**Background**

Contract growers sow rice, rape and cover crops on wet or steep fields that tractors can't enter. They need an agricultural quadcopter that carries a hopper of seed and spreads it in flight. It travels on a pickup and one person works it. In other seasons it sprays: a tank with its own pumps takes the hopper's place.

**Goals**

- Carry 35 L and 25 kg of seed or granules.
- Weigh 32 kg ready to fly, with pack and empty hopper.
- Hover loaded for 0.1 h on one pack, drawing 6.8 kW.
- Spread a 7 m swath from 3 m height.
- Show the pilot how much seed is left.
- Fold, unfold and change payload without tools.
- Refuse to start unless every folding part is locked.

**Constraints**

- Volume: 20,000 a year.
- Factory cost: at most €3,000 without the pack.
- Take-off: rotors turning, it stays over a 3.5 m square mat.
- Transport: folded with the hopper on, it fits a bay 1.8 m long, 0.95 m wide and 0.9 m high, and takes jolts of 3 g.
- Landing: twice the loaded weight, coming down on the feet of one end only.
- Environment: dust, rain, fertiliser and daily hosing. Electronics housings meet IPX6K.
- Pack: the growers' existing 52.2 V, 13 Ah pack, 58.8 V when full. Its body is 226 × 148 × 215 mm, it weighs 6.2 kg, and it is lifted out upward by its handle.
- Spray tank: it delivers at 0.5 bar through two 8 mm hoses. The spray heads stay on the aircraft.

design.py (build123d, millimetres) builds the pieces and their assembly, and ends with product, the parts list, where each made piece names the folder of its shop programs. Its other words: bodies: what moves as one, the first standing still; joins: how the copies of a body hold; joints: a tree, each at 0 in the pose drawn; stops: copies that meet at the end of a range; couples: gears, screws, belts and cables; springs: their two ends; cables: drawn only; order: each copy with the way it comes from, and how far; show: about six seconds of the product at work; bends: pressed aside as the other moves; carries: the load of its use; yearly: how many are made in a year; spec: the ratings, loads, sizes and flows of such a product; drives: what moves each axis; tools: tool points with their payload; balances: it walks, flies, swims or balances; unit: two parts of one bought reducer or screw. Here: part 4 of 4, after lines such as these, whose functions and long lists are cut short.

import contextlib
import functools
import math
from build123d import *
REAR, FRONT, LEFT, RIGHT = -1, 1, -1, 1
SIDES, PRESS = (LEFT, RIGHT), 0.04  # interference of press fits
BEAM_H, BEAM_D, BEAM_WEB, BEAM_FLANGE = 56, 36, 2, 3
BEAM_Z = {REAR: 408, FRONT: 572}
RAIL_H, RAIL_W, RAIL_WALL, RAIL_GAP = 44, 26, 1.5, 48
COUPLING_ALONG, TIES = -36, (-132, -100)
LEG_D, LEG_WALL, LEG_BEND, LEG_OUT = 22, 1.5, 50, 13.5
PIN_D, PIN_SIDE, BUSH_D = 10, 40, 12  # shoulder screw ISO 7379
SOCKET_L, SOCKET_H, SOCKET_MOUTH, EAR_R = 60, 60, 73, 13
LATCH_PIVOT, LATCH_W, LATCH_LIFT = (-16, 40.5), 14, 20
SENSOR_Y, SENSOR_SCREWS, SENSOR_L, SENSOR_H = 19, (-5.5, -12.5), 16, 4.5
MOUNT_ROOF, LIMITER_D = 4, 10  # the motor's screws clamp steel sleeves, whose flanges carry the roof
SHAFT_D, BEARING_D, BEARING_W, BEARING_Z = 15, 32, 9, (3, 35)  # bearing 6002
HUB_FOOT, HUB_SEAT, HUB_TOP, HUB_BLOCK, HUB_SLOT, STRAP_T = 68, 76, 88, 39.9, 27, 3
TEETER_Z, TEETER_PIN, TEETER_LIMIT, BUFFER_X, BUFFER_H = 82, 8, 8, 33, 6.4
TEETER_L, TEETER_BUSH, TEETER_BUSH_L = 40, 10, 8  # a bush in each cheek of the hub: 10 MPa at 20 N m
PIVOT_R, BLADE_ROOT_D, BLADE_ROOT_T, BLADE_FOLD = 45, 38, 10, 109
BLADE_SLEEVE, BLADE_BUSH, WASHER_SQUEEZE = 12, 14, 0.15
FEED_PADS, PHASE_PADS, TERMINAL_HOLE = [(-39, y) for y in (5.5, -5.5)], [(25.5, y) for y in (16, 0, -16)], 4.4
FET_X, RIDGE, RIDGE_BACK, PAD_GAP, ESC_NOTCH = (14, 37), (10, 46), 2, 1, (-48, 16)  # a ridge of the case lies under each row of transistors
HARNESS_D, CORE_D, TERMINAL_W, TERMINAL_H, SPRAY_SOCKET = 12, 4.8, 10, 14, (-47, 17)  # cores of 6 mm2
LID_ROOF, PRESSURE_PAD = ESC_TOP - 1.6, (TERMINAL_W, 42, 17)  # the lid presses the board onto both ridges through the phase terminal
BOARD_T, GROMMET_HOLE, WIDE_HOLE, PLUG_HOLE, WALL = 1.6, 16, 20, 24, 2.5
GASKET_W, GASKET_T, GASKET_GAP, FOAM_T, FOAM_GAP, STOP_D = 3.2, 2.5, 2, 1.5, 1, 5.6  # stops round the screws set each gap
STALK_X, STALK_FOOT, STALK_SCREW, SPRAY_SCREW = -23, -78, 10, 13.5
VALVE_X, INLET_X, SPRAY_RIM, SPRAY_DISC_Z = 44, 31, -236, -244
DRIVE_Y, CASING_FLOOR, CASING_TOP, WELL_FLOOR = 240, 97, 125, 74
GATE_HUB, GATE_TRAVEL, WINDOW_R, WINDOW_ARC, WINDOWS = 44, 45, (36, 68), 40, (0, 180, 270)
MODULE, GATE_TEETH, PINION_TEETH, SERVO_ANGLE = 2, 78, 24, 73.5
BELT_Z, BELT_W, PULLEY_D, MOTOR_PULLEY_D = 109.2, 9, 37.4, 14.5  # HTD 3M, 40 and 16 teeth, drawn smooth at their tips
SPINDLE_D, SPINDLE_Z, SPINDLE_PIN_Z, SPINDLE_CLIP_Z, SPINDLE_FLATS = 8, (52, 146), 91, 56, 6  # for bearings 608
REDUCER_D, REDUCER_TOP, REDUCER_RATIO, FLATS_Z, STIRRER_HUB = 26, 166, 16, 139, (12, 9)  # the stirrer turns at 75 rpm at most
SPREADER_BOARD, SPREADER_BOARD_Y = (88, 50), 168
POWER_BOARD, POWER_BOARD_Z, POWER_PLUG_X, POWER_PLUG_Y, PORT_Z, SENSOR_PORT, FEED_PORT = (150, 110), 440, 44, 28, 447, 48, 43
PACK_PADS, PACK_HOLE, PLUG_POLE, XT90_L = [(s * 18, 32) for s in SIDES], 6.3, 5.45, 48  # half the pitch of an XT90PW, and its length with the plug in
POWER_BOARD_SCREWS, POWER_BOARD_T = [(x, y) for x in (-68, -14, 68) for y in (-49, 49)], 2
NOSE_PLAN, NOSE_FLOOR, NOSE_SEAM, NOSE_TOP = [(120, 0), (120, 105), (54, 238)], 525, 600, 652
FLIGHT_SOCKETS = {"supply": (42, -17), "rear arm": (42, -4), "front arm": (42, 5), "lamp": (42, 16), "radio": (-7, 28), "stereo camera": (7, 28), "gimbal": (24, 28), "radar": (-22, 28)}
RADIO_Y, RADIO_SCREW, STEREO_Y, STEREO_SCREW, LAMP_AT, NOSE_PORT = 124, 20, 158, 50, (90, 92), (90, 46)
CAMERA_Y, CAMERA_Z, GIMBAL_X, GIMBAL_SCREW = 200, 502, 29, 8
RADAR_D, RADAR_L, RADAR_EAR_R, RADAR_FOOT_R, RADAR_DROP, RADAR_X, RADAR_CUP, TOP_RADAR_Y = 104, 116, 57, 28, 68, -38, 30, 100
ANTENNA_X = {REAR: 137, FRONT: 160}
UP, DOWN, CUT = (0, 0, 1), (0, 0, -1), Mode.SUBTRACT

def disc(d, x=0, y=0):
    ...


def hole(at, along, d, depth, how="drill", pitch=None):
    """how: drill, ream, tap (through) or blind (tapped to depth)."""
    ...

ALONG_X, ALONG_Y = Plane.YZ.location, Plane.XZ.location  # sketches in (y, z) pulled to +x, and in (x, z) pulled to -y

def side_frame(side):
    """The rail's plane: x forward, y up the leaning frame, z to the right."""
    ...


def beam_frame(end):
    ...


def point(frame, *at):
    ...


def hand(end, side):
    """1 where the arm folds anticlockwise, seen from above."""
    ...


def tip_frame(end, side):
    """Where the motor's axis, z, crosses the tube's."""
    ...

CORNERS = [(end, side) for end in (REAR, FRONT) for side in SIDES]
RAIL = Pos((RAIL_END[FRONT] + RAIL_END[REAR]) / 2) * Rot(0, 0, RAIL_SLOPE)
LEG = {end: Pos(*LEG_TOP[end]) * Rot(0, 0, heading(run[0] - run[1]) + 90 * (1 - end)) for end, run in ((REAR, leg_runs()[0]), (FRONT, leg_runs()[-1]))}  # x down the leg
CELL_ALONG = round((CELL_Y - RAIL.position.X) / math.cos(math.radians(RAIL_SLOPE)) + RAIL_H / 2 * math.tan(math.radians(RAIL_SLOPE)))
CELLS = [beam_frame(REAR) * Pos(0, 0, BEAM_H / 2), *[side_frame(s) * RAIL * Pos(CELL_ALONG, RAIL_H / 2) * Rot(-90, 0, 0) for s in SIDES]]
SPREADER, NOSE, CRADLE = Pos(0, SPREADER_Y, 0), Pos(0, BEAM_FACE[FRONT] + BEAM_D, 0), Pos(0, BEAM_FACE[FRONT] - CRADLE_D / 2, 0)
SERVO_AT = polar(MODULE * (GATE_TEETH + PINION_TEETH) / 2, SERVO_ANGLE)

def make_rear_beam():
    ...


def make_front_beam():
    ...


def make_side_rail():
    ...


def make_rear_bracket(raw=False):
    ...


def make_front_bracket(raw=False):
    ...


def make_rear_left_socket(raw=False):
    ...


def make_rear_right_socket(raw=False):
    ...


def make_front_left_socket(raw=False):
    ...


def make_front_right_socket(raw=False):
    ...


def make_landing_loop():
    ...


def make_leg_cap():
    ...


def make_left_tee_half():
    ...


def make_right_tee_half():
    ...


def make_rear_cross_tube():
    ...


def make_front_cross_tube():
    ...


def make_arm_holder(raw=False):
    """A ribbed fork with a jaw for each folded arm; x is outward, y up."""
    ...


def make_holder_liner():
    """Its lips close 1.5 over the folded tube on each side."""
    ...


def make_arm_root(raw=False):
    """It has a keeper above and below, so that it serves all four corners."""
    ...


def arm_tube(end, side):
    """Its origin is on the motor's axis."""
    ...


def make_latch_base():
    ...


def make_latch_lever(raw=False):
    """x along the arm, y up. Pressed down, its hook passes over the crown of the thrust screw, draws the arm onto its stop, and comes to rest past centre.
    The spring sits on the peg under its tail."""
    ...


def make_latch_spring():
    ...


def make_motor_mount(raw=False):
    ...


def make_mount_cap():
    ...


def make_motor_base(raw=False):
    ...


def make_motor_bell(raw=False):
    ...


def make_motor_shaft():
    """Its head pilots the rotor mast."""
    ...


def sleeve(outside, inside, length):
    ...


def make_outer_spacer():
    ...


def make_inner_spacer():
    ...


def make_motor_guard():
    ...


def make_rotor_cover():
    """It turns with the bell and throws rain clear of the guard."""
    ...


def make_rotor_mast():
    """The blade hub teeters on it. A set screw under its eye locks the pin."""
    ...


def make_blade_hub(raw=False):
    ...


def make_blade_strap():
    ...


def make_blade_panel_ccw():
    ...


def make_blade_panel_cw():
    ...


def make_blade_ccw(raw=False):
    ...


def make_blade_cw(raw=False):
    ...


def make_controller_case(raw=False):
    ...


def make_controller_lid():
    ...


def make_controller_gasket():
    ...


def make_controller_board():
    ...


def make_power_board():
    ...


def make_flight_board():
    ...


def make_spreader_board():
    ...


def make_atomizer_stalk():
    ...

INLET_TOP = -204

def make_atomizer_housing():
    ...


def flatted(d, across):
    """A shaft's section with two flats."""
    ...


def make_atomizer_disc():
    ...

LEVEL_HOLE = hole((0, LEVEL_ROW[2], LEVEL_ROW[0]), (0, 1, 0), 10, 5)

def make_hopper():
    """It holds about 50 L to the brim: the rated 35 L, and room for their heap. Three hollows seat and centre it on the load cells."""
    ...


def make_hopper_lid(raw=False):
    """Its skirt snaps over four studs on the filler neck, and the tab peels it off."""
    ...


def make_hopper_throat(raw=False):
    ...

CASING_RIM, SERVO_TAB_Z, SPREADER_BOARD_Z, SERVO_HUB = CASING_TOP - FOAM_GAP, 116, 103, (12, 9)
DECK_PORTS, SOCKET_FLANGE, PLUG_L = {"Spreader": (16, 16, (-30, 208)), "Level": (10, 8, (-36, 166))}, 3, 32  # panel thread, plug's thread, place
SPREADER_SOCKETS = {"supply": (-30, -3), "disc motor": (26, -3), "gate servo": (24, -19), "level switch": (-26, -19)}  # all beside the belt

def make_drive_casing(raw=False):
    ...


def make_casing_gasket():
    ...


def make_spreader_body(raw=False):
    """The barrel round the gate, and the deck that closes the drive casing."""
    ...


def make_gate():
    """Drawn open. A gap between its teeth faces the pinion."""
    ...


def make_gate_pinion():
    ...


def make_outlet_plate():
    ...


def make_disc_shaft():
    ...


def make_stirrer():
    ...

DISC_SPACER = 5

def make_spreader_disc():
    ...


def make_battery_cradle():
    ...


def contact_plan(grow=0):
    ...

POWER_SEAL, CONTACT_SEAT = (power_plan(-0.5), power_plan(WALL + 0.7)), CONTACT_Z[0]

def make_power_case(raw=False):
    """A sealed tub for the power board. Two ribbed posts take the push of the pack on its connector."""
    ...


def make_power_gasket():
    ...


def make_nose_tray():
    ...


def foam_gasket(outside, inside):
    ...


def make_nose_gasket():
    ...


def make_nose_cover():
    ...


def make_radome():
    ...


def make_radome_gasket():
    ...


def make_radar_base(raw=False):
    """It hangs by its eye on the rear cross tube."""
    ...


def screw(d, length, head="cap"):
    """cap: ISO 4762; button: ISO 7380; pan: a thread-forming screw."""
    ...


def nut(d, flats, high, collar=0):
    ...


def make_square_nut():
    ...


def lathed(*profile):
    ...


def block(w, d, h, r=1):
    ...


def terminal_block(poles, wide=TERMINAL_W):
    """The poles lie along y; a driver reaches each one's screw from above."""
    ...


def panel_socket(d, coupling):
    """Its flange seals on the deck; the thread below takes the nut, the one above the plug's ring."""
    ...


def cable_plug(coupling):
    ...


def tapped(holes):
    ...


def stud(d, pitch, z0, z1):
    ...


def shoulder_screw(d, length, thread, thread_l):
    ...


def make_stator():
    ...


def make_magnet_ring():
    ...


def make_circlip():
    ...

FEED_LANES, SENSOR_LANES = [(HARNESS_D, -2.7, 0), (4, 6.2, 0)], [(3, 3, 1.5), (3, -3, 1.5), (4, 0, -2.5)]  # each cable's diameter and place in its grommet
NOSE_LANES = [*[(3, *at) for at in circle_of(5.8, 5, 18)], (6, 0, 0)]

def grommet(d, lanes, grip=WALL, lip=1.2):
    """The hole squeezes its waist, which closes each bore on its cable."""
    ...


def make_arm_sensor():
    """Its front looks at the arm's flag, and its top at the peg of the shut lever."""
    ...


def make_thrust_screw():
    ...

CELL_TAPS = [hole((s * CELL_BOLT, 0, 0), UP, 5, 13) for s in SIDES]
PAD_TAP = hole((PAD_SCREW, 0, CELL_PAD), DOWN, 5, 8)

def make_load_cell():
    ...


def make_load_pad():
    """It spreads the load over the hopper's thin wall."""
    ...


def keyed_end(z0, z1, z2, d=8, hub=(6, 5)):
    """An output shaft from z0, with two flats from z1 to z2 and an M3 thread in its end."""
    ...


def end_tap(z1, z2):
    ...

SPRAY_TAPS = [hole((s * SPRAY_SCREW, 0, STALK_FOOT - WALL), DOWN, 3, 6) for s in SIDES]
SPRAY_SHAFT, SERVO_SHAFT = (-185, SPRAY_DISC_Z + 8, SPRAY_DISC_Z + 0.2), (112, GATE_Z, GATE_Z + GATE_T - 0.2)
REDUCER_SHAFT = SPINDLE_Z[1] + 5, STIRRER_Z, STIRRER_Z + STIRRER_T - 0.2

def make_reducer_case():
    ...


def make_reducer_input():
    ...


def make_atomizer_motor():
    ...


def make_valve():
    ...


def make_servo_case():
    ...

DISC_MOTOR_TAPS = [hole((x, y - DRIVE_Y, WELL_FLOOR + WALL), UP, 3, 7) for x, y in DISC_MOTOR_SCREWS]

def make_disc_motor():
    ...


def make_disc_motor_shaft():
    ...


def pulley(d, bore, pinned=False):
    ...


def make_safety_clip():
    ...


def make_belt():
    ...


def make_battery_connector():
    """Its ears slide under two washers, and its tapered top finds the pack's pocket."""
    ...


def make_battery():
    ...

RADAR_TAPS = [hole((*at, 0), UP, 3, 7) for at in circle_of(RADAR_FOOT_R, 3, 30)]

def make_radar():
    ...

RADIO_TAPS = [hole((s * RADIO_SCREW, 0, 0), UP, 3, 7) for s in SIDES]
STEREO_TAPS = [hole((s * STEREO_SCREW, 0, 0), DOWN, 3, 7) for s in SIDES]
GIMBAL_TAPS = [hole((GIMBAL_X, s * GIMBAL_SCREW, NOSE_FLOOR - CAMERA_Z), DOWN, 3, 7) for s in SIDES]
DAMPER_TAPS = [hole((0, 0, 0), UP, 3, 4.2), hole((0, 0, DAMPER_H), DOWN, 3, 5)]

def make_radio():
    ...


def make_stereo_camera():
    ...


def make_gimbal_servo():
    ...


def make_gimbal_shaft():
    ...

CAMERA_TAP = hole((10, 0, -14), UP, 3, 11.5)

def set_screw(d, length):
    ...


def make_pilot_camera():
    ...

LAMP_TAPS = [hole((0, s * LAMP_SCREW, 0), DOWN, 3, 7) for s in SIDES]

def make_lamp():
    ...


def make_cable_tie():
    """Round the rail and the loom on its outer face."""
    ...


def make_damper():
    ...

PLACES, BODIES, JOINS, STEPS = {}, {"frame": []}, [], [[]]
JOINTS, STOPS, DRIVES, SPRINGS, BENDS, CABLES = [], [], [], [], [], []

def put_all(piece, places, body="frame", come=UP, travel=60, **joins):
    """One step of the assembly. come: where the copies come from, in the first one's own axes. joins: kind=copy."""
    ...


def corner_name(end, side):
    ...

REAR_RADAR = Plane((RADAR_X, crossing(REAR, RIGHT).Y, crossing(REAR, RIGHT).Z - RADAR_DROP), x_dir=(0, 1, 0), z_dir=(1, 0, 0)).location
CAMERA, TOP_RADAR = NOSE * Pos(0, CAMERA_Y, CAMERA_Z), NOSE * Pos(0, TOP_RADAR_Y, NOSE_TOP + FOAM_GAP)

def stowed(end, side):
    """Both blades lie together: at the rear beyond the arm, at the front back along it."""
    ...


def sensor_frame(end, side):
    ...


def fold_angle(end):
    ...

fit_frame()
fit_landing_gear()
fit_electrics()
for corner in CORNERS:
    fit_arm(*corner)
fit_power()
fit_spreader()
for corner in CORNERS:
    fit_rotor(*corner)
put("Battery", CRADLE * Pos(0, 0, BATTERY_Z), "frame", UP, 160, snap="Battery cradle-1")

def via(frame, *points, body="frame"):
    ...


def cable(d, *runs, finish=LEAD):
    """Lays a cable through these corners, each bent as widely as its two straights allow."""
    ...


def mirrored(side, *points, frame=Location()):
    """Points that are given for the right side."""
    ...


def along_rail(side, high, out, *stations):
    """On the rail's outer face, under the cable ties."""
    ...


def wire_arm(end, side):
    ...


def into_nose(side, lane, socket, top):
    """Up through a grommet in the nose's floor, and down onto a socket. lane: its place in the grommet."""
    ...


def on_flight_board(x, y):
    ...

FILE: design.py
def wire_nose():
    floor, lanes, z = NOSE_FLOOR + WALL, [lane[1:] for lane in NOSE_LANES], POWER_BOARD_Z + POWER_BOARD_T + 3.1
    cable(6, via(CRADLE, (FEED_PORT, 46, z), (FEED_PORT, 58, PORT_Z), (FEED_PORT, 70, PORT_Z), (FEED_PORT, 118, PORT_Z)), into_nose(RIGHT, (0, 0), on_flight_board(*FLIGHT_SOCKETS["supply"]), 572))
    for side in SIDES:
        radio, sensor = [(x, RADIO_Y, floor + 16) for x in (30, 22, 14)], {end: sensor_frame(end, side) * Pos(-SENSOR_L - 0.5, 0, SENSOR_H / 2) for end in LEG}
        forward = lambda k: along_rail(side, 8 + k, 1.8, -200, -70, -45) + along_rail(side, 27 + k, 2, -14, 40) + along_rail(side, 30 + k, -34, 110) + mirrored(side, (145 - k, 300, 505), (150 - k, 400, 495))
        cable(3, via(sensor[REAR], (0, 0, 0), (-28, 0, 0)), mirrored(side, (212, -150, 447)), forward(4), into_nose(side, lanes[0], on_flight_board(*FLIGHT_SOCKETS["rear arm"]), 566))
        cable(3, via(sensor[FRONT], (0, 0, 0), (-28, 0, 0)), mirrored(side, (172, 418, 608), (168, 416, 495)), into_nose(side, lanes[1], on_flight_board(*FLIGHT_SOCKETS["front arm"]), 570))
        whip = {end: [(ANTENNA_X[end] + out, beam_frame(end).position.Y, BEAM_Z[end] - BEAM_H / 2 - 8) for out in (-6, -24)] for end in LEG}
        cable(3, mirrored(side, *whip[REAR], (128, -192, 366), (166, -180, 366), (172, -120, 382), (216, -114, 395)), forward(0), into_nose(side, lanes[4], radio[2], 582))
        cable(3, mirrored(side, *whip[FRONT], (125, 400, 500)), into_nose(side, lanes[3], radio[1], 578))
        cable(3, mirrored(side, *[(ANTENNA_X[FRONT], y, BEAM_H / 2 + 12) for y in (15, 42)], (152, 44, -82), frame=beam_frame(FRONT)), into_nose(side, lanes[2], radio[0], 574))
    for d, side, start, socket, top in ((3, LEFT, (*LAMP_AT, NOSE_FLOOR), "lamp", 556), (3, RIGHT, (*LAMP_AT, NOSE_FLOOR), "lamp", 556), (3, RIGHT, (0, RADIO_Y, floor + 16), "radio", 560),
                                        (4, RIGHT, (1.6, STEREO_Y, NOSE_FLOOR), "stereo camera", 568), (4, RIGHT, (GIMBAL_X + 1.6, CAMERA_Y, NOSE_FLOOR), "gimbal", 588)):
        end = on_flight_board(*FLIGHT_SOCKETS[socket])
        cable(d, mirrored(side, start, (*start[:2], 548), (*start[:2], top), (*end[:2], top), end, frame=NOSE) if d > 3 else mirrored(side, start, (*start[:2], top), (*end[:2], top), end, frame=NOSE))
    for x, y in ((-2, STEREO_Y), (GIMBAL_X - 2, CAMERA_Y)):
        cable(3, via(NOSE, (x, y, NOSE_FLOOR), (x, y, floor + 1), (x, y, floor + 11), (x - 8, RADIO_Y + 16, floor + 11)))
    cable(2, via(CAMERA, (0, -14, 0), (0, -25, 0), body="camera"), via(CAMERA, (GIMBAL_X, -25, -6), (GIMBAL_X, -13, -6)))
    end = on_flight_board(*FLIGHT_SOCKETS["radar"])
    cable(4, via(TOP_RADAR, (0, 0, 4)), via(NOSE, (0, TOP_RADAR_Y, 620), (*end[:2], 580), end))


def from_cradle(side, d, *lane):
    """From a socket at the power board's rear edge, out through a grommet."""
    x, z = SENSOR_PORT + lane[0], PORT_Z + lane[1]
    return mirrored(side, (SENSOR_PORT + 2 * lane[0], -44, POWER_BOARD_Z + POWER_BOARD_T + d / 2 + 0.1), (x, -56, z), (x, -61, z), (x, -70, z), (x, -125 - 2 * lane[0], z), frame=CRADLE)


def wire_hopper():
    feed, switch = (SPREADER * Pos(*DECK_PORTS[name][2], CASING_TOP + WALL) for name in ("Spreader", "Level"))
    top, tail, socket = SPREADER_BOARD_Z + BOARD_T, SOCKET_FLANGE + PLUG_L, {name: SPREADER * Pos(x, SPREADER_BOARD_Y + y) for name, (x, y) in SPREADER_SOCKETS.items()}
    cable(7, via(CRADLE, (0, -44, POWER_BOARD_Z + POWER_BOARD_T + 3.6), (0, -57, PORT_Z), (0, -70, PORT_Z), (0, -120, PORT_Z)), via(feed, (0, 25, 150), (0, 0, tail + 30), (0, 0, tail)))
    cable(4, via(feed, (0, 0, -8)), via(socket["supply"], (0, DECK_PORTS["Spreader"][2][1] - SPREADER_BOARD_Y - SPREADER_SOCKETS["supply"][1], top + 2.1), (0, 18, top + 2.1)))
    cable(3, via(Pos(LEVEL_HOLE["at"]), (-6.5, -4.5, 0), (-45, -4.5, -8)), mirrored(LEFT, (82, -130, 285), (96, -138, 215), (104, -140, 180), (136, -60, 170), (132, 100, 176)), via(switch, (0, 0, tail + 15), (0, 0, tail)))
    cable(2, via(switch, (0, 0, -8), (0, 0, -15)), via(socket["level switch"], (0, 0, top + 1.1)))
    cable(3.5, via(SPREADER, (24, DRIVE_Y - 10, 105), (24, DRIVE_Y - 10, 121)), via(socket["disc motor"], (0, 30, top + 1.9), (0, 18, top + 1.9)))
    cable(3.2, via(SPREADER * Pos(SERVO_AT), (-7, 30, 111), (-7, 42, 111)), via(SPREADER, (24, SPREADER_BOARD_Y - 19, top + 1.5)))
    for side, cell in zip(SIDES, CELLS[1:]):
        cable(3, from_cradle(side, *SENSOR_LANES[0]), mirrored(side, (148, 150, 462), (146, 130, 540)), along_rail(side, 33, -RAIL_W + 6, CELL_ALONG + 70), via(cell, (44, 0, 12), (28, 0, 12)))
    cable(3, from_cradle(LEFT, *SENSOR_LANES[1]), mirrored(LEFT, (176, 130, 445), (176, -110, 398), (168, -187, 405), (166, -189, 448), (112, -225, 450)), via(CELLS[0], (-60, 0, 14), (-28, 0, 14)))
    cable(4, from_cradle(LEFT, *SENSOR_LANES[2]), mirrored(LEFT, (178, 125, 430), (180, -140, 372), (186, -205, 325), (204, -262, 232), (200, -284, 190)), via(REAR_RADAR, (0, 0, -62), (0, 0, WALL - RADAR_CUP + 4)))


def wire_pack():
    """Two flat braids of 20 x 2.5 and the signal lead leave the connector free to float."""
    for x, y in PACK_PADS:
        cable(2.5, via(CRADLE, (x, -6, CONTACT_SEAT), (x, -6, PORT_Z + 1), (x, y - 9, PORT_Z + 1)), finish="copper")
    cable(2, via(CRADLE, (0, -6, CONTACT_SEAT), (0, -6, PORT_Z), (0, 12, POWER_BOARD_Z + POWER_BOARD_T + 1.1)))


for corner in CORNERS:
    wire_arm(*corner)
wire_pack()
wire_nose()
wire_hopper()
for rail, side in enumerate(SIDES, 1):
    ties = put_all("Cable tie", [side_frame(side) * RAIL * Pos(x, 0, 0) * Rot(90 - 90 * side, 0, 0) * ALONG_X for x in TIES], tie=f"Side rail-{rail}")
    STEPS[0][-1] = {"put": ties, "in_place": "tied"}


def copies(piece, shape):
    return [place * shape for place in PLACES[piece]]


if __name__ == "__main__":
    assembly = Compound(children=[
        *copies("Rear beam", make_rear_beam()),  # Rear beam
        *copies("Front beam", make_front_beam()),  # Front beam
        *copies("Side rail", make_side_rail()),  # Side rail
        *copies("Rear bracket", make_rear_bracket()),  # Rear bracket
        *copies("Front bracket", make_front_bracket()),  # Front bracket
        *copies("Rear left socket", make_rear_left_socket()),  # Rear left socket
        *copies("Rear right socket", make_rear_right_socket()),  # Rear right socket
        *copies("Front left socket", make_front_left_socket()),  # Front left socket
        *copies("Front right socket", make_front_right_socket()),  # Front right socket
        *copies("Landing loop", make_landing_loop()),  # Landing loop
        *copies("Leg cap", make_leg_cap()),  # Leg cap
        *copies("Left tee half", make_left_tee_half()),  # Left tee half
        *copies("Right tee half", make_right_tee_half()),  # Right tee half
        *copies("Rear cross tube", make_rear_cross_tube()),  # Rear cross tube
        *copies("Front cross tube", make_front_cross_tube()),  # Front cross tube
        *copies("Arm holder", make_arm_holder()),  # Arm holder
        *copies("Holder liner", make_holder_liner()),  # Holder liner
        *copies("Arm root", make_arm_root()),  # Arm root
        *copies("Latch base", make_latch_base()),  # Latch base
        *copies("Latch lever", make_latch_lever()),  # Latch lever
        *copies("Latch spring", make_latch_spring()),  # Latch spring
        *copies("Motor mount", make_motor_mount()),  # Motor mount
        *copies("Mount cap", make_mount_cap()),  # Mount cap
        *copies("Motor base", make_motor_base()),  # Motor base
        *copies("Motor bell", make_motor_bell()),  # Motor bell
        *copies("Motor shaft", make_motor_shaft()),  # Motor shaft
        *copies("Outer spacer", make_outer_spacer()),  # Outer spacer
        *copies("Inner spacer", make_inner_spacer()),  # Inner spacer
        *copies("Motor guard", make_motor_guard()),  # Motor guard
        *copies("Rotor cover", make_rotor_cover()),  # Rotor cover
        *copies("Rotor mast", make_rotor_mast()),  # Rotor mast
        *copies("Blade hub", make_blade_hub()),  # Blade hub
        *copies("Blade strap", make_blade_strap()),  # Blade strap
        *copies("Blade CCW", make_blade_ccw()),  # Blade CCW
        *copies("Blade CW", make_blade_cw()),  # Blade CW
        *copies("Blade panel CCW", make_blade_panel_ccw()),  # Blade panel CCW
        *copies("Blade panel CW", make_blade_panel_cw()),  # Blade panel CW
        *copies("Controller case", make_controller_case()),  # Controller case
        *copies("Controller lid", make_controller_lid()),  # Controller lid
        *copies("Controller gasket", make_controller_gasket()),  # Controller gasket
        *copies("Controller board", make_controller_board()),  # Controller board
        *copies("Power board", make_power_board()),  # Power board
        *copies("Flight board", make_flight_board()),  # Flight board
        *copies("Spreader board", make_spreader_board()),  # Spreader board
        *copies("Atomizer stalk", make_atomizer_stalk()),  # Atomizer stalk
        *copies("Atomizer housing", make_atomizer_housing()),  # Atomizer housing
        *copies("Atomizer disc", make_atomizer_disc()),  # Atomizer disc
        *copies("Hopper", make_hopper()),  # Hopper
        *copies("Hopper lid", make_hopper_lid()),  # Hopper lid
        *copies("Hopper throat", make_hopper_throat()),  # Hopper throat
        *copies("Drive casing", make_drive_casing()),  # Drive casing
        *copies("Spreader body", make_spreader_body()),  # Spreader body
        *copies("Gate", make_gate()),  # Gate
        *copies("Gate pinion", make_gate_pinion()),  # Gate pinion
        *copies("Outlet plate", make_outlet_plate()),  # Outlet plate
        *copies("Disc shaft", make_disc_shaft()),  # Disc shaft
        *copies("Stirrer", make_stirrer()),  # Stirrer
        *copies("Spreader disc", make_spreader_disc()),  # Spreader disc
        *copies("Battery cradle", make_battery_cradle()),  # Battery cradle
        *copies("Power case", make_power_case()),  # Power case
        *copies("Power gasket", make_power_gasket()),  # Power gasket
        *copies("Nose tray", make_nose_tray()),  # Nose tray
        *copies("Nose cover", make_nose_cover()),  # Nose cover
        *copies("Nose gasket", make_nose_gasket()),  # Nose gasket
        *copies("Radome gasket", make_radome_gasket()),  # Radome gasket
        *copies("Casing gasket", make_casing_gasket()),  # Casing gasket
        *copies("Radome", make_radome()),  # Radome
        *copies("Radar base", make_radar_base()),  # Radar base
        *copies("Rear tube", arm_tube(REAR, RIGHT)),  # Rear tube
        *copies("Front left tube", arm_tube(FRONT, LEFT)),  # Front left tube
        *copies("Front right tube", arm_tube(FRONT, RIGHT)),  # Front right tube
        *copies("Hinge pin", shoulder_screw(PIN_D, SOCKET_H, 8, 13)),  # Hinge pin
        *copies("Hinge bush", lathed((5.02, -16), ((BUSH_D + PRESS) / 2, -16), ((BUSH_D + PRESS) / 2, 0), (9, 0), (9, 1), (5.02, 1))),  # Hinge bush
        *copies("Arm sensor", make_arm_sensor()),  # Arm sensor
        *copies("Thrust screw", make_thrust_screw()),  # Thrust screw
        *copies("Stator", make_stator()),  # Stator
        *copies("Magnet ring", make_magnet_ring()),  # Magnet ring
        *copies("Motor bearing outer ring", sleeve(BEARING_D, 20.6, BEARING_W)),  # Motor bearing outer ring
        *copies("Motor bearing inner ring", sleeve(20.4, SHAFT_D, BEARING_W)),  # Motor bearing inner ring
        *copies("Circlip", make_circlip()),  # Circlip
        *copies("Shaft washer", sleeve(18, 6.4, 1.6)),  # Shaft washer
        *copies("Compression limiter", lathed((3.2, -MOUNT_ROOF), (LIMITER_D / 2, -MOUNT_ROOF), (LIMITER_D / 2, 0), (6.5, 0), (6.5, 1), (3.2, 1))),  # Compression limiter
        *copies("Washer M3", sleeve(9, 3.2, 0.8)),  # Washer M3
        *copies("Washer M8", sleeve(16, 8.4, 1.6)),  # Washer M8
        *copies("Blade washer", sleeve(34, BLADE_SLEEVE + 0.2, 1 + WASHER_SQUEEZE)),  # Blade washer
        *copies("Blade sleeve", sleeve(BLADE_SLEEVE - 0.05, 8.1, HUB_TOP - HUB_SEAT)),  # Blade sleeve
        *copies("Blade bush", sleeve(BLADE_BUSH + 2 * PRESS, BLADE_SLEEVE, BLADE_ROOT_T)),  # Blade bush
        *copies("Rivet nut", lathed((2.5, -10), (3.5, -10), (3.5, 0), (5, 0), (5, 1), (2.5, 1))),  # Rivet nut
        *copies("Front feed grommet", grommet(WIDE_HOLE, FEED_LANES[:1], 2)),  # Front feed grommet
        *copies("Rear feed grommet", grommet(WIDE_HOLE, FEED_LANES, 2)),  # Rear feed grommet
        *copies("Phase grommet", grommet(GROMMET_HOLE, [(HARNESS_D, 0, 0)], lip=0.7)),  # Phase grommet
        *copies("Harness grommet", grommet(PLUG_HOLE, [(HARNESS_D, 0, 0)])),  # Harness grommet
        *copies("Spreader grommet", grommet(GROMMET_HOLE, [(7, 0, 0)])),  # Spreader grommet
        *copies("Supply grommet", grommet(GROMMET_HOLE, [(6, 0, 0)])),  # Supply grommet
        *copies("Left sensor grommet", grommet(GROMMET_HOLE, SENSOR_LANES)),  # Left sensor grommet
        *copies("Right sensor grommet", grommet(GROMMET_HOLE, SENSOR_LANES[:1])),  # Right sensor grommet
        *copies("Left nose grommet", grommet(WIDE_HOLE, NOSE_LANES[:5])),  # Left nose grommet
        *copies("Right nose grommet", grommet(WIDE_HOLE, NOSE_LANES)),  # Right nose grommet
        *copies("Radar grommet", grommet(GROMMET_HOLE, [(4, 0, 0)])),  # Radar grommet
        *copies("Spreader socket", panel_socket(*DECK_PORTS["Spreader"][:2])),  # Spreader socket
        *copies("Spreader plug", cable_plug(DECK_PORTS["Spreader"][1])),  # Spreader plug
        *copies("Level socket", panel_socket(*DECK_PORTS["Level"][:2])),  # Level socket
        *copies("Level plug", cable_plug(DECK_PORTS["Level"][1])),  # Level plug
        *copies("Thermal pad", block(*RIDGE, PAD_GAP + 0.25, 2)),  # Thermal pad
        *copies("Pressure pad", block(*PRESSURE_PAD)),  # Pressure pad
        *copies("Feed terminal", terminal_block([y for _, y in FEED_PADS])),  # Feed terminal
        *copies("Phase terminal", terminal_block([y for _, y in PHASE_PADS])),  # Phase terminal
        *copies("Atomizer motor", make_atomizer_motor()),  # Atomizer motor
        *copies("Atomizer shaft", keyed_end(*SPRAY_SHAFT)),  # Atomizer shaft
        *copies("Valve", make_valve()),  # Valve
        *copies("Load cell", make_load_cell()),  # Load cell
        *copies("Load pad", make_load_pad()),  # Load pad
        *copies("Disc motor", make_disc_motor()),  # Disc motor
        *copies("Disc motor shaft", make_disc_motor_shaft()),  # Disc motor shaft
        *copies("Motor pulley", pulley(MOTOR_PULLEY_D, flatted(6 - PRESS, 5))),  # Motor pulley
        *copies("Disc pulley", pulley(PULLEY_D, disc(SPINDLE_D + 0.03), True)),  # Disc pulley
        *copies("Belt", make_belt()),  # Belt
        *copies("Reducer case", make_reducer_case()),  # Reducer case
        *copies("Reducer input", make_reducer_input()),  # Reducer input
        *copies("Reducer output", keyed_end(*REDUCER_SHAFT, STIRRER_HUB[0], STIRRER_HUB)),  # Reducer output
        *copies("Gate servo", make_servo_case()),  # Gate servo
        *copies("Gate servo shaft", keyed_end(*SERVO_SHAFT, SERVO_HUB[0], SERVO_HUB)),  # Gate servo shaft
        *copies("Disc bearing outer ring", sleeve(22, 12.7, 7)),  # Disc bearing outer ring
        *copies("Disc bearing inner ring", sleeve(12.5, SPINDLE_D, 7)),  # Disc bearing inner ring
        *copies("Lip seal", sleeve(14.2, SPINDLE_D, 4)),  # Lip seal
        *copies("Pulley pin", sleeve(3 + PRESS, 1.8, 24)),  # Pulley pin
        *copies("Drive pin", sleeve(3 + PRESS, 1.8, 16)),  # Drive pin
        *copies("Safety clip", make_safety_clip()),  # Safety clip
        *copies("Thumb nut", lathed((4, 0), (8, 0), (8, 10.4), (16, 10.4), (16, 18.4), (4, 18.4))),  # Thumb nut
        *copies("Lock knob", lathed((0, -14), (2, -14), (2.5, -13.5), (2.5, 0), (6, 0), (6, 8, 1), (0, 8))),  # Lock knob
        *copies("Battery", make_battery()),  # Battery
        *copies("Battery connector", make_battery_connector()),  # Battery connector
        *copies("Connector seal", foam_gasket(contact_plan(7), contact_plan(2.5))),  # Connector seal
        *copies("Pack terminal", terminal_block([x for x, _ in PACK_PADS], 18)),  # Pack terminal
        *copies("Power plug", block(XT90_L, 21, 11, 2)),  # Power plug
        *copies("Radar", make_radar()),  # Radar
        *copies("Radio", make_radio()),  # Radio
        *copies("Stereo camera", make_stereo_camera()),  # Stereo camera
        *copies("Gimbal servo", make_gimbal_servo()),  # Gimbal servo
        *copies("Gimbal shaft", make_gimbal_shaft()),  # Gimbal shaft
        *copies("Pilot camera", make_pilot_camera()),  # Pilot camera
        *copies("Set screw", set_screw(3, 8)),  # Set screw
        *copies("Set screw M5x8", set_screw(5, 8)),  # Set screw M5x8
        *copies("Lamp", make_lamp()),  # Lamp
        *copies("Damper", make_damper()),  # Damper
        *copies("Link antenna", lathed((0, -10), (2.5, -10), (2.5, 0), (6, 0), (6, 14), (4.5, 18), (4, 84, 3), (0, 84))),  # Link antenna
        *copies("Positioning antenna", lathed((0, -10), (2.5, -10), (2.5, 0), (12, 0), (15, 12), (14, 58, 8), (0, 58))),  # Positioning antenna
        *copies("Thin nut M10", nut(10, 14, 4)),  # Thin nut M10
        *copies("Thin nut M16", nut(16, 19, 3)),  # Thin nut M16
        *copies("Thin nut M5", nut(5, 8, 2.7)),  # Thin nut M5
        *copies("Locknut M4", nut(4, 7, 3.2, 5)),  # Locknut M4
        *copies("Locknut M5", nut(5, 8, 4.7, 6.2)),  # Locknut M5
        *copies("Locknut M6", nut(6, 10, 5.2, 7)),  # Locknut M6
        *copies("Locknut M8", nut(8, 13, 6.8, 9.2)),  # Locknut M8
        *copies("Teeter pin", shoulder_screw(TEETER_PIN, HUB_BLOCK, 6, 11)),  # Teeter pin
        *copies("Teeter bush", sleeve(TEETER_BUSH + PRESS, TEETER_PIN + 0.02, TEETER_BUSH_L)),  # Teeter bush
        *copies("Teeter buffer", lathed((0, 0), (6.5, 0), (5, BUFFER_H, 2), (0, BUFFER_H))),  # Teeter buffer
        *copies("Hose coupling", lathed((0, -9), (2.5, -9), (2.5, 0), (6, 0), (6, 16), (3, 16), (3, 24), (0, 24))),  # Hose coupling
        *copies("Cable tie", make_cable_tie()),  # Cable tie
        *copies("Square nut", make_square_nut()),  # Square nut
        *copies("Level sensor", lathed((0, -8), (4.2, -8), (5.35, -3), (5, -3), (5, 0.3), (6.5, 0.3), (6.5, 8, 1), (0, 8))),  # Level sensor
        *copies("Rail sleeve", sleeve(7.9, 5.3, RAIL_W)),  # Rail sleeve
        *copies("Tube plug", lathed((0, -1), (LEG_D / 2 - 0.5, -1), (LEG_D / 2 - 0.1, 0), (9.4, 0), (9.4, 1.5), (9.8, 1.5), (9.4, 3.5), (9.8, 3.5), (9.2, 6), (8, 7), (8, 1), (0, 1))),  # Tube plug
        *copies("Beam sleeve", sleeve(7.9, 5.3, BEAM_D)),  # Beam sleeve
        *copies("Sealing washer", sleeve(10, 5.2, 1)),  # Sealing washer
        *copies("Pinion washer", sleeve(15, 3.2, 0.8)),  # Pinion washer
        *copies("Servo seal", sleeve(19, 13, FOAM_T)),  # Servo seal
        *copies("Blade bolt M8x23", screw(8, 23)),  # Blade bolt M8x23
        *copies("Disc spacer", sleeve(12, 8.2, DISC_SPACER)),  # Disc spacer
        *copies("Button screw M5x12", screw(5, 12, "button")),  # Button screw M5x12
        *copies("Button screw M5x35", screw(5, 35, "button")),  # Button screw M5x35
        *copies("Button screw M5x50", screw(5, 50, "button")),  # Button screw M5x50
        *copies("Screw M3x5", screw(3, 5)),  # Screw M3x5
        *copies("Screw M3x6", screw(3, 6)),  # Screw M3x6
        *copies("Screw M3x8", screw(3, 8)),  # Screw M3x8
        *copies("Screw M3x10", screw(3, 10)),  # Screw M3x10
        *copies("Screw M4x8", screw(4, 8)),  # Screw M4x8
        *copies("Screw M4x25", screw(4, 25)),  # Screw M4x25
        *copies("Screw M4x30", screw(4, 30)),  # Screw M4x30
        *copies("Screw M4x35", screw(4, 35)),  # Screw M4x35
        *copies("Screw M5x12", screw(5, 12)),  # Screw M5x12
        *copies("Screw M5x25", screw(5, 25)),  # Screw M5x25
        *copies("Screw M5x40", screw(5, 40)),  # Screw M5x40
        *copies("Screw M5x65", screw(5, 65)),  # Screw M5x65
        *copies("Screw M5x70", screw(5, 70)),  # Screw M5x70
        *copies("Screw M6x12", screw(6, 12)),  # Screw M6x12
        *copies("Screw M6x16", screw(6, 16)),  # Screw M6x16
        *copies("Screw M6x45", screw(6, 45)),  # Screw M6x45
        *copies("Screw M6x50", screw(6, 50)),  # Screw M6x50
        *copies("Tapping screw 2.9x8", screw(2.9, 8, "pan")),  # Tapping screw 2.9x8
        *copies("Tapping screw 2.9x9.5", screw(2.9, 9.5, "pan")),  # Tapping screw 2.9x9.5
        *copies("Tapping screw 3.5x13", screw(3.5, 13, "pan")),  # Tapping screw 3.5x13
        *copies("Tapping screw 4.2x13", screw(4.2, 13, "pan")),  # Tapping screw 4.2x13
    ])

REDUCER = "sealed planetary gearbox 26, 16 : 1, with a slip clutch of 3 N m"
COAT, BLACK, GREY = "#27272b paint", "#252528 plastic", "#46464a plastic"


def unit(name, finish, material, grams, **more):
    return {"bought": name, "finish": finish, "material": material, "grams": grams, **more}


def made(folder, material, finish, **more):
    return {"folder": folder, "material": material, "finish": finish, **more}


PIECES = {
    "Rear beam": made("rear_beam", "aluminium 6061-T6", COAT),
    "Front beam": made("front_beam", "aluminium 6061-T6", COAT),
    "Side rail": made("side_rail", "aluminium 6061-T6", COAT),
    "Rear bracket": made("rear_bracket", "aluminium A380", COAT),
    "Front bracket": made("front_bracket", "aluminium A380", COAT),
    "Rear left socket": made("rear_left_socket", "aluminium A380", COAT),
    "Rear right socket": made("rear_right_socket", "aluminium A380", COAT),
    "Front left socket": made("front_left_socket", "aluminium A380", COAT),
    "Front right socket": made("front_right_socket", "aluminium A380", COAT),
    "Landing loop": made("landing_loop", "aluminium 6061-T6", COAT),  # bought and bent as T4, then aged to T6 for 8 h at 175 C
    "Leg cap": made("leg_cap", "PA6-GF30", BLACK),
    "Left tee half": made("left_tee_half", "PA6-GF30", BLACK),
    "Right tee half": made("right_tee_half", "PA6-GF30", BLACK),
    "Rear cross tube": made("rear_cross_tube", "aluminium 6061-T6", COAT),
    "Front cross tube": made("front_cross_tube", "aluminium 6061-T6", COAT),
    "Arm holder": made("arm_holder", "PA6-GF30", BLACK),
    "Holder liner": made("holder_liner", "rubber EPDM", "black rubber"),
    "Arm root": made("arm_root", "aluminium A380", COAT),
    "Latch base": made("latch_base", "stainless steel 304", "stainless steel"),
    "Latch lever": made("latch_lever", "aluminium 7075-T6", "black anodised"),
    "Latch spring": made("latch_spring", "stainless steel 304", "stainless steel"),
    "Motor mount": made("motor_mount", "PA6-GF30", BLACK),
    "Mount cap": made("mount_cap", "PA6-GF30", BLACK),
    "Motor base": made("motor_base", "aluminium A380", COAT),
    "Motor bell": made("motor_bell", "aluminium A380", COAT),
    "Motor shaft": made("motor_shaft", "stainless steel 303", "stainless steel"),
    "Outer spacer": made("outer_spacer", "aluminium 6061-T6", "aluminium"),
    "Inner spacer": made("inner_spacer", "aluminium 6061-T6", "aluminium"),
    "Motor guard": made("motor_guard", "ASA", "#cfcfbe plastic"),
    "Rotor cover": made("rotor_cover", "PA6-GF30", "#4c4c46 plastic"),
    "Rotor mast": made("rotor_mast", "aluminium 7075-T6", "black anodised"),
    "Blade hub": made("blade_hub", "aluminium 7075-T6", "black anodised"),
    "Blade strap": made("blade_strap", "aluminium 5052-H32", "black anodised"),
    "Blade CCW": made("blade_ccw", "PA6-GF30", BLACK),
    "Blade CW": made("blade_cw", "PA6-GF30", BLACK),
    "Blade panel CCW": made("blade_panel_ccw", "PA6-GF30", BLACK),
    "Blade panel CW": made("blade_panel_cw", "PA6-GF30", BLACK),
    "Controller case": made("controller_case", "aluminium A380", "#55565a paint"),
    "Controller lid": made("controller_lid", "aluminium A380", "#8b8d90 paint"),
    "Controller gasket": made("controller_gasket", "rubber EPDM", "black rubber"),
    "Controller board": made("controller_board", "FR4", "green plastic"),
    "Power board": made("power_board", "FR4", "green plastic"),
    "Flight board": made("flight_board", "FR4", "green plastic"),
    "Spreader board": made("spreader_board", "FR4", "green plastic"),
    "Atomizer stalk": made("atomizer_stalk", "PA6-GF30", BLACK),
    "Atomizer housing": made("atomizer_housing", "PP-GF30", "#36363a plastic"),
    "Atomizer disc": made("atomizer_disc", "acetal (POM)", "#6f6a58 plastic"),
    "Hopper": made("hopper", "HDPE", "#f3eedd plastic"),
    "Hopper lid": made("hopper_lid", "PP", "#dfe3ea plastic"),
    "Hopper throat": made("hopper_throat", "PA6-GF30", BLACK),
    "Drive casing": made("drive_casing", "PA6-GF30", BLACK),
    "Spreader body": made("spreader_body", "PA6-GF30", GREY),
    "Gate": made("gate", "acetal (POM)", "white plastic"),
    "Gate pinion": made("gate_pinion", "PA6", BLACK),
    "Outlet plate": made("outlet_plate", "stainless steel 304", "stainless steel"),
    "Disc shaft": made("disc_shaft", "stainless steel 303", "stainless steel"),
    "Stirrer": made("stirrer", "stainless steel 304", "stainless steel"),
    "Spreader disc": made("spreader_disc", "PA6", "#7d714b plastic"),
    "Battery cradle": made("battery_cradle", "PA6-GF30 V0", GREY),
    "Power case": made("power_case", "PA6-GF30 V0", GREY),
    "Power gasket": made("power_gasket", "foam", "black rubber"),
    "Nose tray": made("nose_tray", "PC-ABS", GREY),
    "Nose cover": made("nose_cover", "ASA", "#77787c plastic"),
    "Nose gasket": made("nose_gasket", "foam", "black rubber"),
    "Radome gasket": made("radome_gasket", "foam", "black rubber"),
    "Casing gasket": made("casing_gasket", "foam", "black rubber"),
    "Radome": made("radome", "ASA", "#8f8f8a plastic"),
    "Radar base": made("radar_base", "PA6-GF30", BLACK),
    "Rear tube": unit("carbon fibre tube 50 x 46, 883 long", BLACK, "carbon fibre", 406),
    "Front left tube": unit("carbon fibre tube 50 x 46, 743 long, left", BLACK, "carbon fibre", 342),
    "Front right tube": unit("carbon fibre tube 50 x 46, 743 long, right", BLACK, "carbon fibre", 342),
    "Hinge pin": unit("shoulder screw ISO 7379 10 x 60, M8, class 12.9, zinc flake", "zinc steel", "alloy steel 42CrMo4", 52, threads=stud(8, 1.25, -SOCKET_H, -SOCKET_H - 13)),
    "Hinge bush": unit("flanged plain bearing 10 x 12 x 17, bronze-backed PTFE, 140 MPa", "bronze", "phosphor bronze", 5.5),

    "Arm sensor": unit("twin inductive proximity sensor, both faces in series, 3 mm on all metals, NPN, 12 V", BLACK, "PBT-GF30", 7),
    "Thrust screw": unit("hardened stop screw M5 x 12 with a hexagon head crowned to R16", "stainless steel", "stainless steel 420", 3, threads=stud(5, 0.8, 0, -12)),
    "Stator": unit("frameless outrunner motor 100 x 33, 48 rpm/V, 52 V 4000 W, with phase socket", "copper", "electrical steel", 800),
    "Magnet ring": unit("frameless outrunner motor 100 x 33, 48 rpm/V, 52 V 4000 W, with phase socket", "steel", "steel", 330),
    "Motor bearing outer ring": {"bought": "BEARING 6002"},
    "Motor bearing inner ring": {"bought": "BEARING 6002"},
    "Circlip": unit("circlip DIN 472 32 x 1.2", "blackened steel", "spring steel", 2.5, flexible=True),
    "Shaft washer": unit("large washer ISO 7093 M6", "stainless steel", "stainless steel 304", 2.8),
    "Compression limiter": unit("flanged compression limiter for M6, 10 x 4", "stainless steel", "stainless steel 303", 2.2),
    "Washer M3": unit("large washer ISO 7093 M3", "stainless steel", "stainless steel 304", 0.4),
    "Washer M8": {"bought": "ISO7089 M8"},
    "Blade washer": unit("PTFE-faced rubber friction washer 12.2 x 34 x 1.15", BLACK, "rubber NBR", 1.3),
    "Blade sleeve": unit("ground spacer sleeve 12 x 8.1 x 12", "stainless steel", "stainless steel 420", 5.6),
    "Blade bush": unit("plain bearing 12 x 14 x 10, bronze-backed PTFE, 140 MPa", "bronze", "phosphor bronze", 3.2),
    "Rivet nut": unit("rivet nut M5", "stainless steel", "stainless steel 304", 2, threads=tapped([hole((0, 0, 1), DOWN, 5, 11)])),
    "Front feed grommet": unit("slit sealing grommet for a 20 hole, one cable of 12", "black rubber", "rubber EPDM", 2),
    "Rear feed grommet": unit("slit sealing grommet for a 20 hole, cables of 12 and 4", "black rubber", "rubber EPDM", 2),
    "Phase grommet": unit("slit sealing grommet for a 16 hole, one cable of 12", "black rubber", "rubber EPDM", 1),
    "Harness grommet": unit("slit sealing grommet for a 24 hole, one cable of 12", "black rubber", "rubber EPDM", 3),
    "Spreader grommet": unit("slit sealing grommet for a 16 hole, one cable of 7", "black rubber", "rubber EPDM", 1),
    "Supply grommet": unit("slit sealing grommet for a 16 hole, one cable of 6", "black rubber", "rubber EPDM", 2),
    "Left sensor grommet": unit("slit sealing grommet for a 16 hole, three cables", "black rubber", "rubber EPDM", 1),
    "Right sensor grommet": unit("slit sealing grommet for a 16 hole, one cable of 3", "black rubber", "rubber EPDM", 1),
    "Left nose grommet": unit("slit sealing grommet for a 20 hole, five cables", "black rubber", "rubber EPDM", 2),
    "Right nose grommet": unit("slit sealing grommet for a 20 hole, six cables", "black rubber", "rubber EPDM", 2),
    "Radar grommet": unit("slit sealing grommet for a 16 hole, one cable of 4", "black rubber", "rubber EPDM", 1),
    "Spreader socket": unit("keyed panel socket M16, 5 poles, 7 A, IP67", BLACK, "PA6", 14, threads=stud(16, 1, 0, -8) + stud(16, 1, SOCKET_FLANGE, SOCKET_FLANGE + 8)),
    "Spreader plug": unit("keyed cable plug M16, 5 poles, 7 A, IP67", BLACK, "PA6", 16, threads=tapped([hole((0, 0, 0), UP, 16, 9, pitch=1)])),
    "Level socket": unit("keyed panel socket M8, 3 poles, IP67", BLACK, "PA6", 5, threads=stud(10, 1, 0, -8) + stud(8, 1, SOCKET_FLANGE, SOCKET_FLANGE + 8)),
    "Level plug": unit("keyed cable plug M8, 3 poles, IP67", BLACK, "PA6", 7, threads=tapped([hole((0, 0, 0), UP, 8, 9, pitch=1)])),
    "Thermal pad": unit("self-adhesive insulating thermal gap pad 10 x 46 x 1.25, 6 W/m K", "grey rubber", "silicone", 1.8),
    "Pressure pad": unit("self-adhesive silicone pad 10 x 42 x 17, 40 Shore A", "grey rubber", "silicone", 8),
    "Feed terminal": unit("solder-in terminal block, 2 poles with captive screws, 125 A", BLACK, "PBT-GF30", 13),
    "Phase terminal": unit("solder-in terminal block, 3 poles with captive screws, 125 A", BLACK, "PBT-GF30", 21),
    "Atomizer motor": unit("sealed brushless motor with driver, 52 V 70 W, 14000 rpm", "aluminium", "aluminium", 170, threads=tapped(SPRAY_TAPS)),
    "Atomizer shaft": unit("sealed brushless motor with driver, 52 V 70 W, 14000 rpm", "stainless steel", "stainless steel 304", 20, threads=tapped([end_tap(*SPRAY_SHAFT[1:])])),
    "Valve": unit("anti-drip diaphragm valve, bulkhead M10 x 1", BLACK, "PP", 22, threads=stud(10, 1, 0, 9)),
    "Load cell": unit("load cell 50 kg with captive swivel pad and CAN amplifier, 12 V", BLACK, "aluminium", 85, threads=tapped(CELL_TAPS)),
    "Load pad": unit("load cell 50 kg with captive swivel pad and CAN amplifier, 12 V", BLACK, "aluminium", 12, threads=tapped([PAD_TAP])),
    "Disc motor": unit("brushless motor with driver, 52 V 250 W, 3000 rpm", COAT, "aluminium", 260, threads=tapped(DISC_MOTOR_TAPS)),
    "Disc motor shaft": unit("brushless motor with driver, 52 V 250 W, 3000 rpm", "steel", "steel", 8),
    "Motor pulley": unit("timing pulley HTD 3M, 16 teeth", "aluminium", "aluminium", 5),
    "Disc pulley": unit("timing pulley HTD 3M, 40 teeth", "aluminium", "aluminium", 25),
    "Belt": unit("timing belt HTD 564-3M-9", "black rubber", "rubber", 8),
    "Reducer case": unit(REDUCER, "stainless steel", "stainless steel 304", 85),
    "Reducer input": unit(REDUCER, "steel", "steel", 7),
    "Reducer output": unit(REDUCER, "stainless steel", "stainless steel 304", 18, threads=tapped([end_tap(*REDUCER_SHAFT[1:])])),
    "Gate servo": unit("waterproof low-profile servo 12 V, 2 N m", BLACK, "PA6", 52),
    "Gate servo shaft": unit("waterproof low-profile servo 12 V, 2 N m", "steel", "steel", 6, threads=tapped([end_tap(*SERVO_SHAFT[1:])])),
    "Disc bearing outer ring": {"bought": "BEARING 608"},
    "Disc bearing inner ring": {"bought": "BEARING 608"},
    "Lip seal": unit("shaft seal 8 x 14 x 4", "black rubber", "rubber NBR", 1),
    "Pulley pin": unit("spring pin ISO 8752 3 x 24", "stainless steel", "spring steel", 0.4),
    "Drive pin": unit("spring pin ISO 8752 3 x 16", "stainless steel", "spring steel", 0.6),
    "Safety clip": unit("R-clip of 1.6 wire for a 6 shaft", "stainless steel", "stainless spring steel 301", 1, flexible=True),
    "Thumb nut": unit("knurled thumb nut M8, left-hand", BLACK, "PA6", 12, threads=[{**tapped([hole((0, 0, 0), UP, 8, 18.4)])[0], "left": True}]),
    "Lock knob": unit("knurled thumb screw M5 x 14 with locking patch", "blackened steel", "stainless steel 304", 9, threads=stud(5, 0.8, 0, -14)),
    "Battery": unit("lithium battery pack 14S 52.2 V 13 Ah with protection, thermistors, fuse and power switch", GREY, "PC", 6200),
    "Battery connector": unit("potted floating blade battery connector 350 A with two copper braids and a signal lead", BLACK, "PBT-GF30", 110),
    "Connector seal": unit("self-adhesive foam flange seal of the battery connector, 84 x 34 x 1.5", "black rubber", "foam", 0.3),
    "Pack terminal": unit("solder-in terminal block, 2 poles with captive screws, 350 A", BLACK, "PBT-GF30", 50),
    "Power plug": unit("keyed plug XT90 in its right-angle socket XT90PW, 90 A", "yellow plastic", "PA6", 19),
    "Radar": unit("phased-array radar module 24 GHz, 12 V 8 W", "aluminium", "aluminium", 210, threads=tapped(RADAR_TAPS)),
    "Radio": unit("radio link with two video inputs and RTK receiver, 12 V 4 W", "aluminium", "aluminium", 55, threads=tapped(RADIO_TAPS)),
    "Stereo camera": unit("stereo camera with depth processor, 12 V 3 W", "#8b8d90 paint", "aluminium", 110, threads=tapped(STEREO_TAPS)),
    "Gimbal servo": unit("gimbal servo 12 V, 0.35 N m", BLACK, "PA6", 28, threads=tapped(GIMBAL_TAPS)),
    "Gimbal shaft": unit("gimbal servo 12 V, 0.35 N m", "steel", "steel", 5),
    "Pilot camera": unit("pilot camera 12 MP, 12 V 2 W", BLACK, "aluminium", 30, threads=tapped([CAMERA_TAP])),
    "Set screw": {"bought": "ISO4026 M3x8"},
    "Set screw M5x8": {"bought": "ISO4026 M5x8"},
    "Lamp": unit("LED spot lamp 12 V 5 W", COAT, "aluminium", 40, threads=tapped(LAMP_TAPS)),
    "Damper": unit("silicone vibration damper 8 x 10, M3 both ends", "blue rubber", "silicone", 1.5, threads=tapped(DAMPER_TAPS)),
    "Link antenna": unit("whip antenna 2.4 and 5.8 GHz", BLACK, "TPE", 10, threads=stud(5, 0.8, 0, -10)),
    "Positioning antenna": unit("helical RTK antenna", GREY, "ASA", 25, threads=stud(5, 0.8, 0, -10)),
    "Thin nut M10": unit("panel nut M10 x 1", "stainless steel", "stainless steel 304", 3, threads=tapped([hole((0, 0, 0), UP, 10, 4, pitch=1)])),
    "Thin nut M16": unit("panel nut M16 x 1", "stainless steel", "stainless steel 304", 3, threads=tapped([hole((0, 0, 0), UP, 16, 3, pitch=1)])),
    "Thin nut M5": {"bought": "ISO4035 M5"},
    "Locknut M4": {"bought": "ISO10511 M4"},
    "Locknut M5": {"bought": "ISO7040 M5"},
    "Locknut M6": {"bought": "ISO7040 M6"},
    "Locknut M8": {"bought": "ISO7040 M8"},
    "Teeter pin": unit("shoulder screw ISO 7379 8 x 40, M6, class 12.9, zinc flake", "zinc steel", "alloy steel 42CrMo4", 24, threads=stud(6, 1, -HUB_BLOCK, -HUB_BLOCK - 11)),
    "Teeter bush": unit("plain bearing 8 x 10 x 8, bronze-backed PTFE, 140 MPa", "bronze", "phosphor bronze", 1.8),
    "Teeter buffer": unit("self-adhesive rubber buffer 13 x 6.4", "black rubber", "rubber", 1.3),
    "Hose coupling": unit("parking plug for 8 mm hose, M5", BLACK, "acetal (POM)", 4, threads=stud(5, 0.8, 0, -9)),
    "Cable tie": unit("cable tie 4.8 x 200", BLACK, "PA6", 1.2, flexible=True),
    "Square nut": unit("square nut DIN 562 M5", "stainless steel", "stainless steel 304", 1, threads=tapped([hole((0, 0, 0), UP, 5, 2.7)])),
    "Level sensor": unit("capacitive level switch 12 V, push-in", BLACK, "PBT-GF30", 4),
    "Rail sleeve": unit("spacer sleeve 8 x 5.3 x 26", "aluminium", "aluminium", 2),
    "Tube plug": unit("ribbed tube plug 22 x 1.5", "black rubber", "TPE", 1.2),
    "Beam sleeve": unit("spacer sleeve 8 x 5.3 x 36", "aluminium", "aluminium", 2.6),
    "Sealing washer": unit("bonded sealing washer 5.2 x 10 x 1", "stainless steel", "stainless steel 304", 0.4),
    "Pinion washer": unit("repair washer 3.2 x 15 x 0.8", "stainless steel", "stainless steel 304", 1),
    "Servo seal": unit("self-adhesive foam washer 13 x 19 x 1.5", "black rubber", "foam", 0.1),
    "Blade bolt M8x23": unit("propeller bolt M8 x 23 with a plain shank of 14, class 12.9, zinc flake, locking patch", "zinc steel", "alloy steel 42CrMo4", 15, threads=stud(8, 1.25, -14, -23)),
    "Disc spacer": unit("spacer sleeve 12 x 8.2 x 5", "stainless steel", "stainless steel 304", 2.4),
    "Button screw M5x12": {"bought": "ISO7380 M5x12"},
    "Button screw M5x35": {"bought": "ISO7380 M5x35"},
    "Button screw M5x50": {"bought": "ISO7380 M5x50"},
    "Screw M3x5": {"bought": "ISO4762 M3x5"},
    "Screw M3x6": {"bought": "ISO4762 M3x6"},
    "Screw M3x8": {"bought": "ISO4762 M3x8"},
    "Screw M3x10": {"bought": "ISO4762 M3x10"},
    "Screw M4x8": {"bought": "ISO4762 M4x8"},
    "Screw M4x25": {"bought": "ISO4762 M4x25"},
    "Screw M4x30": {"bought": "ISO4762 M4x30"},
    "Screw M4x35": {"bought": "ISO4762 M4x35"},
    "Screw M5x12": {"bought": "ISO4762 M5x12"},
    "Screw M5x25": {"bought": "ISO4762 M5x25"},
    "Screw M5x40": {"bought": "ISO4762 M5x40"},
    "Screw M5x65": {"bought": "ISO4762 M5x65"},
    "Screw M5x70": {"bought": "ISO4762 M5x70"},
    "Screw M6x12": {"bought": "ISO4762 M6x12"},
    "Screw M6x16": {"bought": "ISO4762 M6x16"},
    "Screw M6x45": {"bought": "ISO4762 M6x45"},
    "Screw M6x50": {"bought": "ISO4762 M6x50"},
    "Tapping screw 2.9x8": {"bought": "TAPPING 2.9x8"},
    "Tapping screw 2.9x9.5": {"bought": "TAPPING 2.9x9.5"},
    "Tapping screw 3.5x13": {"bought": "TAPPING 3.5x13"},
    "Tapping screw 4.2x13": {"bought": "TAPPING 4.2x13"},
}


def flying(turns):
    """Neighbouring rotors turn against each other, and the disc spins."""
    return {**{corner_name(*corner) + " rotor": 360 * turns * hand(*corner) for corner in CORNERS}, "disc": 180 * turns}


def folded(end, share):
    return {corner_name(end, side) + " arm": share * fold_angle(end) for side in SIDES}


UNLOCKED = {joint: angle for corner in CORNERS for joint, angle in {**stowed(*corner), corner_name(*corner) + " latch": LATCH_LIFT}.items()}

product = {
    "name": "Agricultural seed-spreading quadcopter",
    "yearly": 20000,
    "pieces": PIECES,
    "bodies": BODIES,
    "joins": JOINS,  # a screw in a metal thread without a locknut also carries thread locker, and the boards a conformal coat
    "joints": JOINTS,
    "stops": STOPS,
    "springs": SPRINGS,
    "bends": BENDS,
    "couples": [{"follows": "disc motor", "drive": "disc", "between": ["Motor pulley-1", "Disc pulley-1"], "belt": "Belt-1"},
                {"follows": "stirrer", "drive": "disc", "ratio": 1 / REDUCER_RATIO, "between": ["Reducer output-1", "Reducer input-1"], "unit": True},
                {"follows": "gate pinion", "drive": "gate", "ratio": -GATE_TEETH / PINION_TEETH, "between": ["Gate pinion-1", "Gate-1"]}],
    "drives": DRIVES,
    "tools": [{"on": "Hopper-1", "at": [0, -90, 520], "payload_kg": 25}],
    "balances": True,
    # Rails: 52.2 V from the battery (58.8 V full), 130 A in the hover and 310 A at full power, cut by the pack's own switch and fuse; from it, on the power board,
    #   52.2 V 7 A (fused) for the disc motor, and two 12 V 4 A rails from 75 V converters behind surge filters: 2.4 A for the nose, 1.6 A for gate servo, load cells and rear radar.
    #   Processor and radio take whichever 12 V rail stands, through two diodes; every other 12 V branch has a resettable fuse.
    #   Controller, flight and spreader boards make their own 3.3 V, and each controller its own 12 V.
    # Rotor motors: a controller board each (three half bridges, no encoder, no brake), fed by the 12 mm harness; 12 mm phase lead. Its shunts hold the phase
    #   current to 100 A and the input to 4000 W, and its thermistor derates it. Its program holds the rotor to 2200 rpm. Throttle comes on a CAN bus of the motors' own (500 kbit/s), with a pulse wire each in reserve.
    # Atomizer motors: own drivers, 4 mm lead with a speed wire from the rear controller boards (3 A fuse). Their hoses are parked, as the pumps leave with the spray tank.
    # Hoses end at their spigots, and signal leads at their sockets: the overlap, hose clips and small plugs are not drawn
    # Disc motor, gate servo and level switch: own leads to the spreader board, which the 7 mm lead feeds through a sealed plug. Spreader, load cells, radars and pack share a second CAN bus.
    # Flight board, fed by the 6 mm lead: arm sensors, lamps, radio with its six antennas, stereo camera, gimbal with pilot camera, top radar. Video has its own two leads to the radio.
    # The stop is the pilot's stick command over the radio; an arm that is not both home and latched bars the start.
    # A rotor that shakes at idle bars take-off, and the flight board lands the aircraft once a fifth of the charge is left.
    "cables": CABLES,
    "order": STEPS[0],
    "carries": [{"on": ["Hopper-1"], "newtons": 245}],
    "spec": {"grams": 32000, "volts": 52.2, "watts": 6800, "run_hours": 0.1,
             "flows": [{"of": "water", "bar": 0.5, "bore": 4, **{mouth: point(tip_frame(REAR, side), STALK_X + INLET_X, 0, z) for mouth, z in (("in", INLET_TOP - 1), ("out", -222))}} for side in SIDES]},
    "show": [{"move": {**UNLOCKED, "gate": GATE_TRAVEL}, "seconds": 0.6},
             *[{"move": folded(end, share), "seconds": 0.6} for end, share in ((FRONT, 1), (REAR, 1), (REAR, 0), (FRONT, 0))],
             {"move": dict.fromkeys(UNLOCKED, 0), "seconds": 0.6},
             {"move": {**flying(2), "camera": -70, "rear left atomizer": -720, "rear right atomizer": -720}, "seconds": 1.2},
             {"move": {**flying(6), "gate": 0, "camera": 0}, "seconds": 2.2, "steady": True}],
}
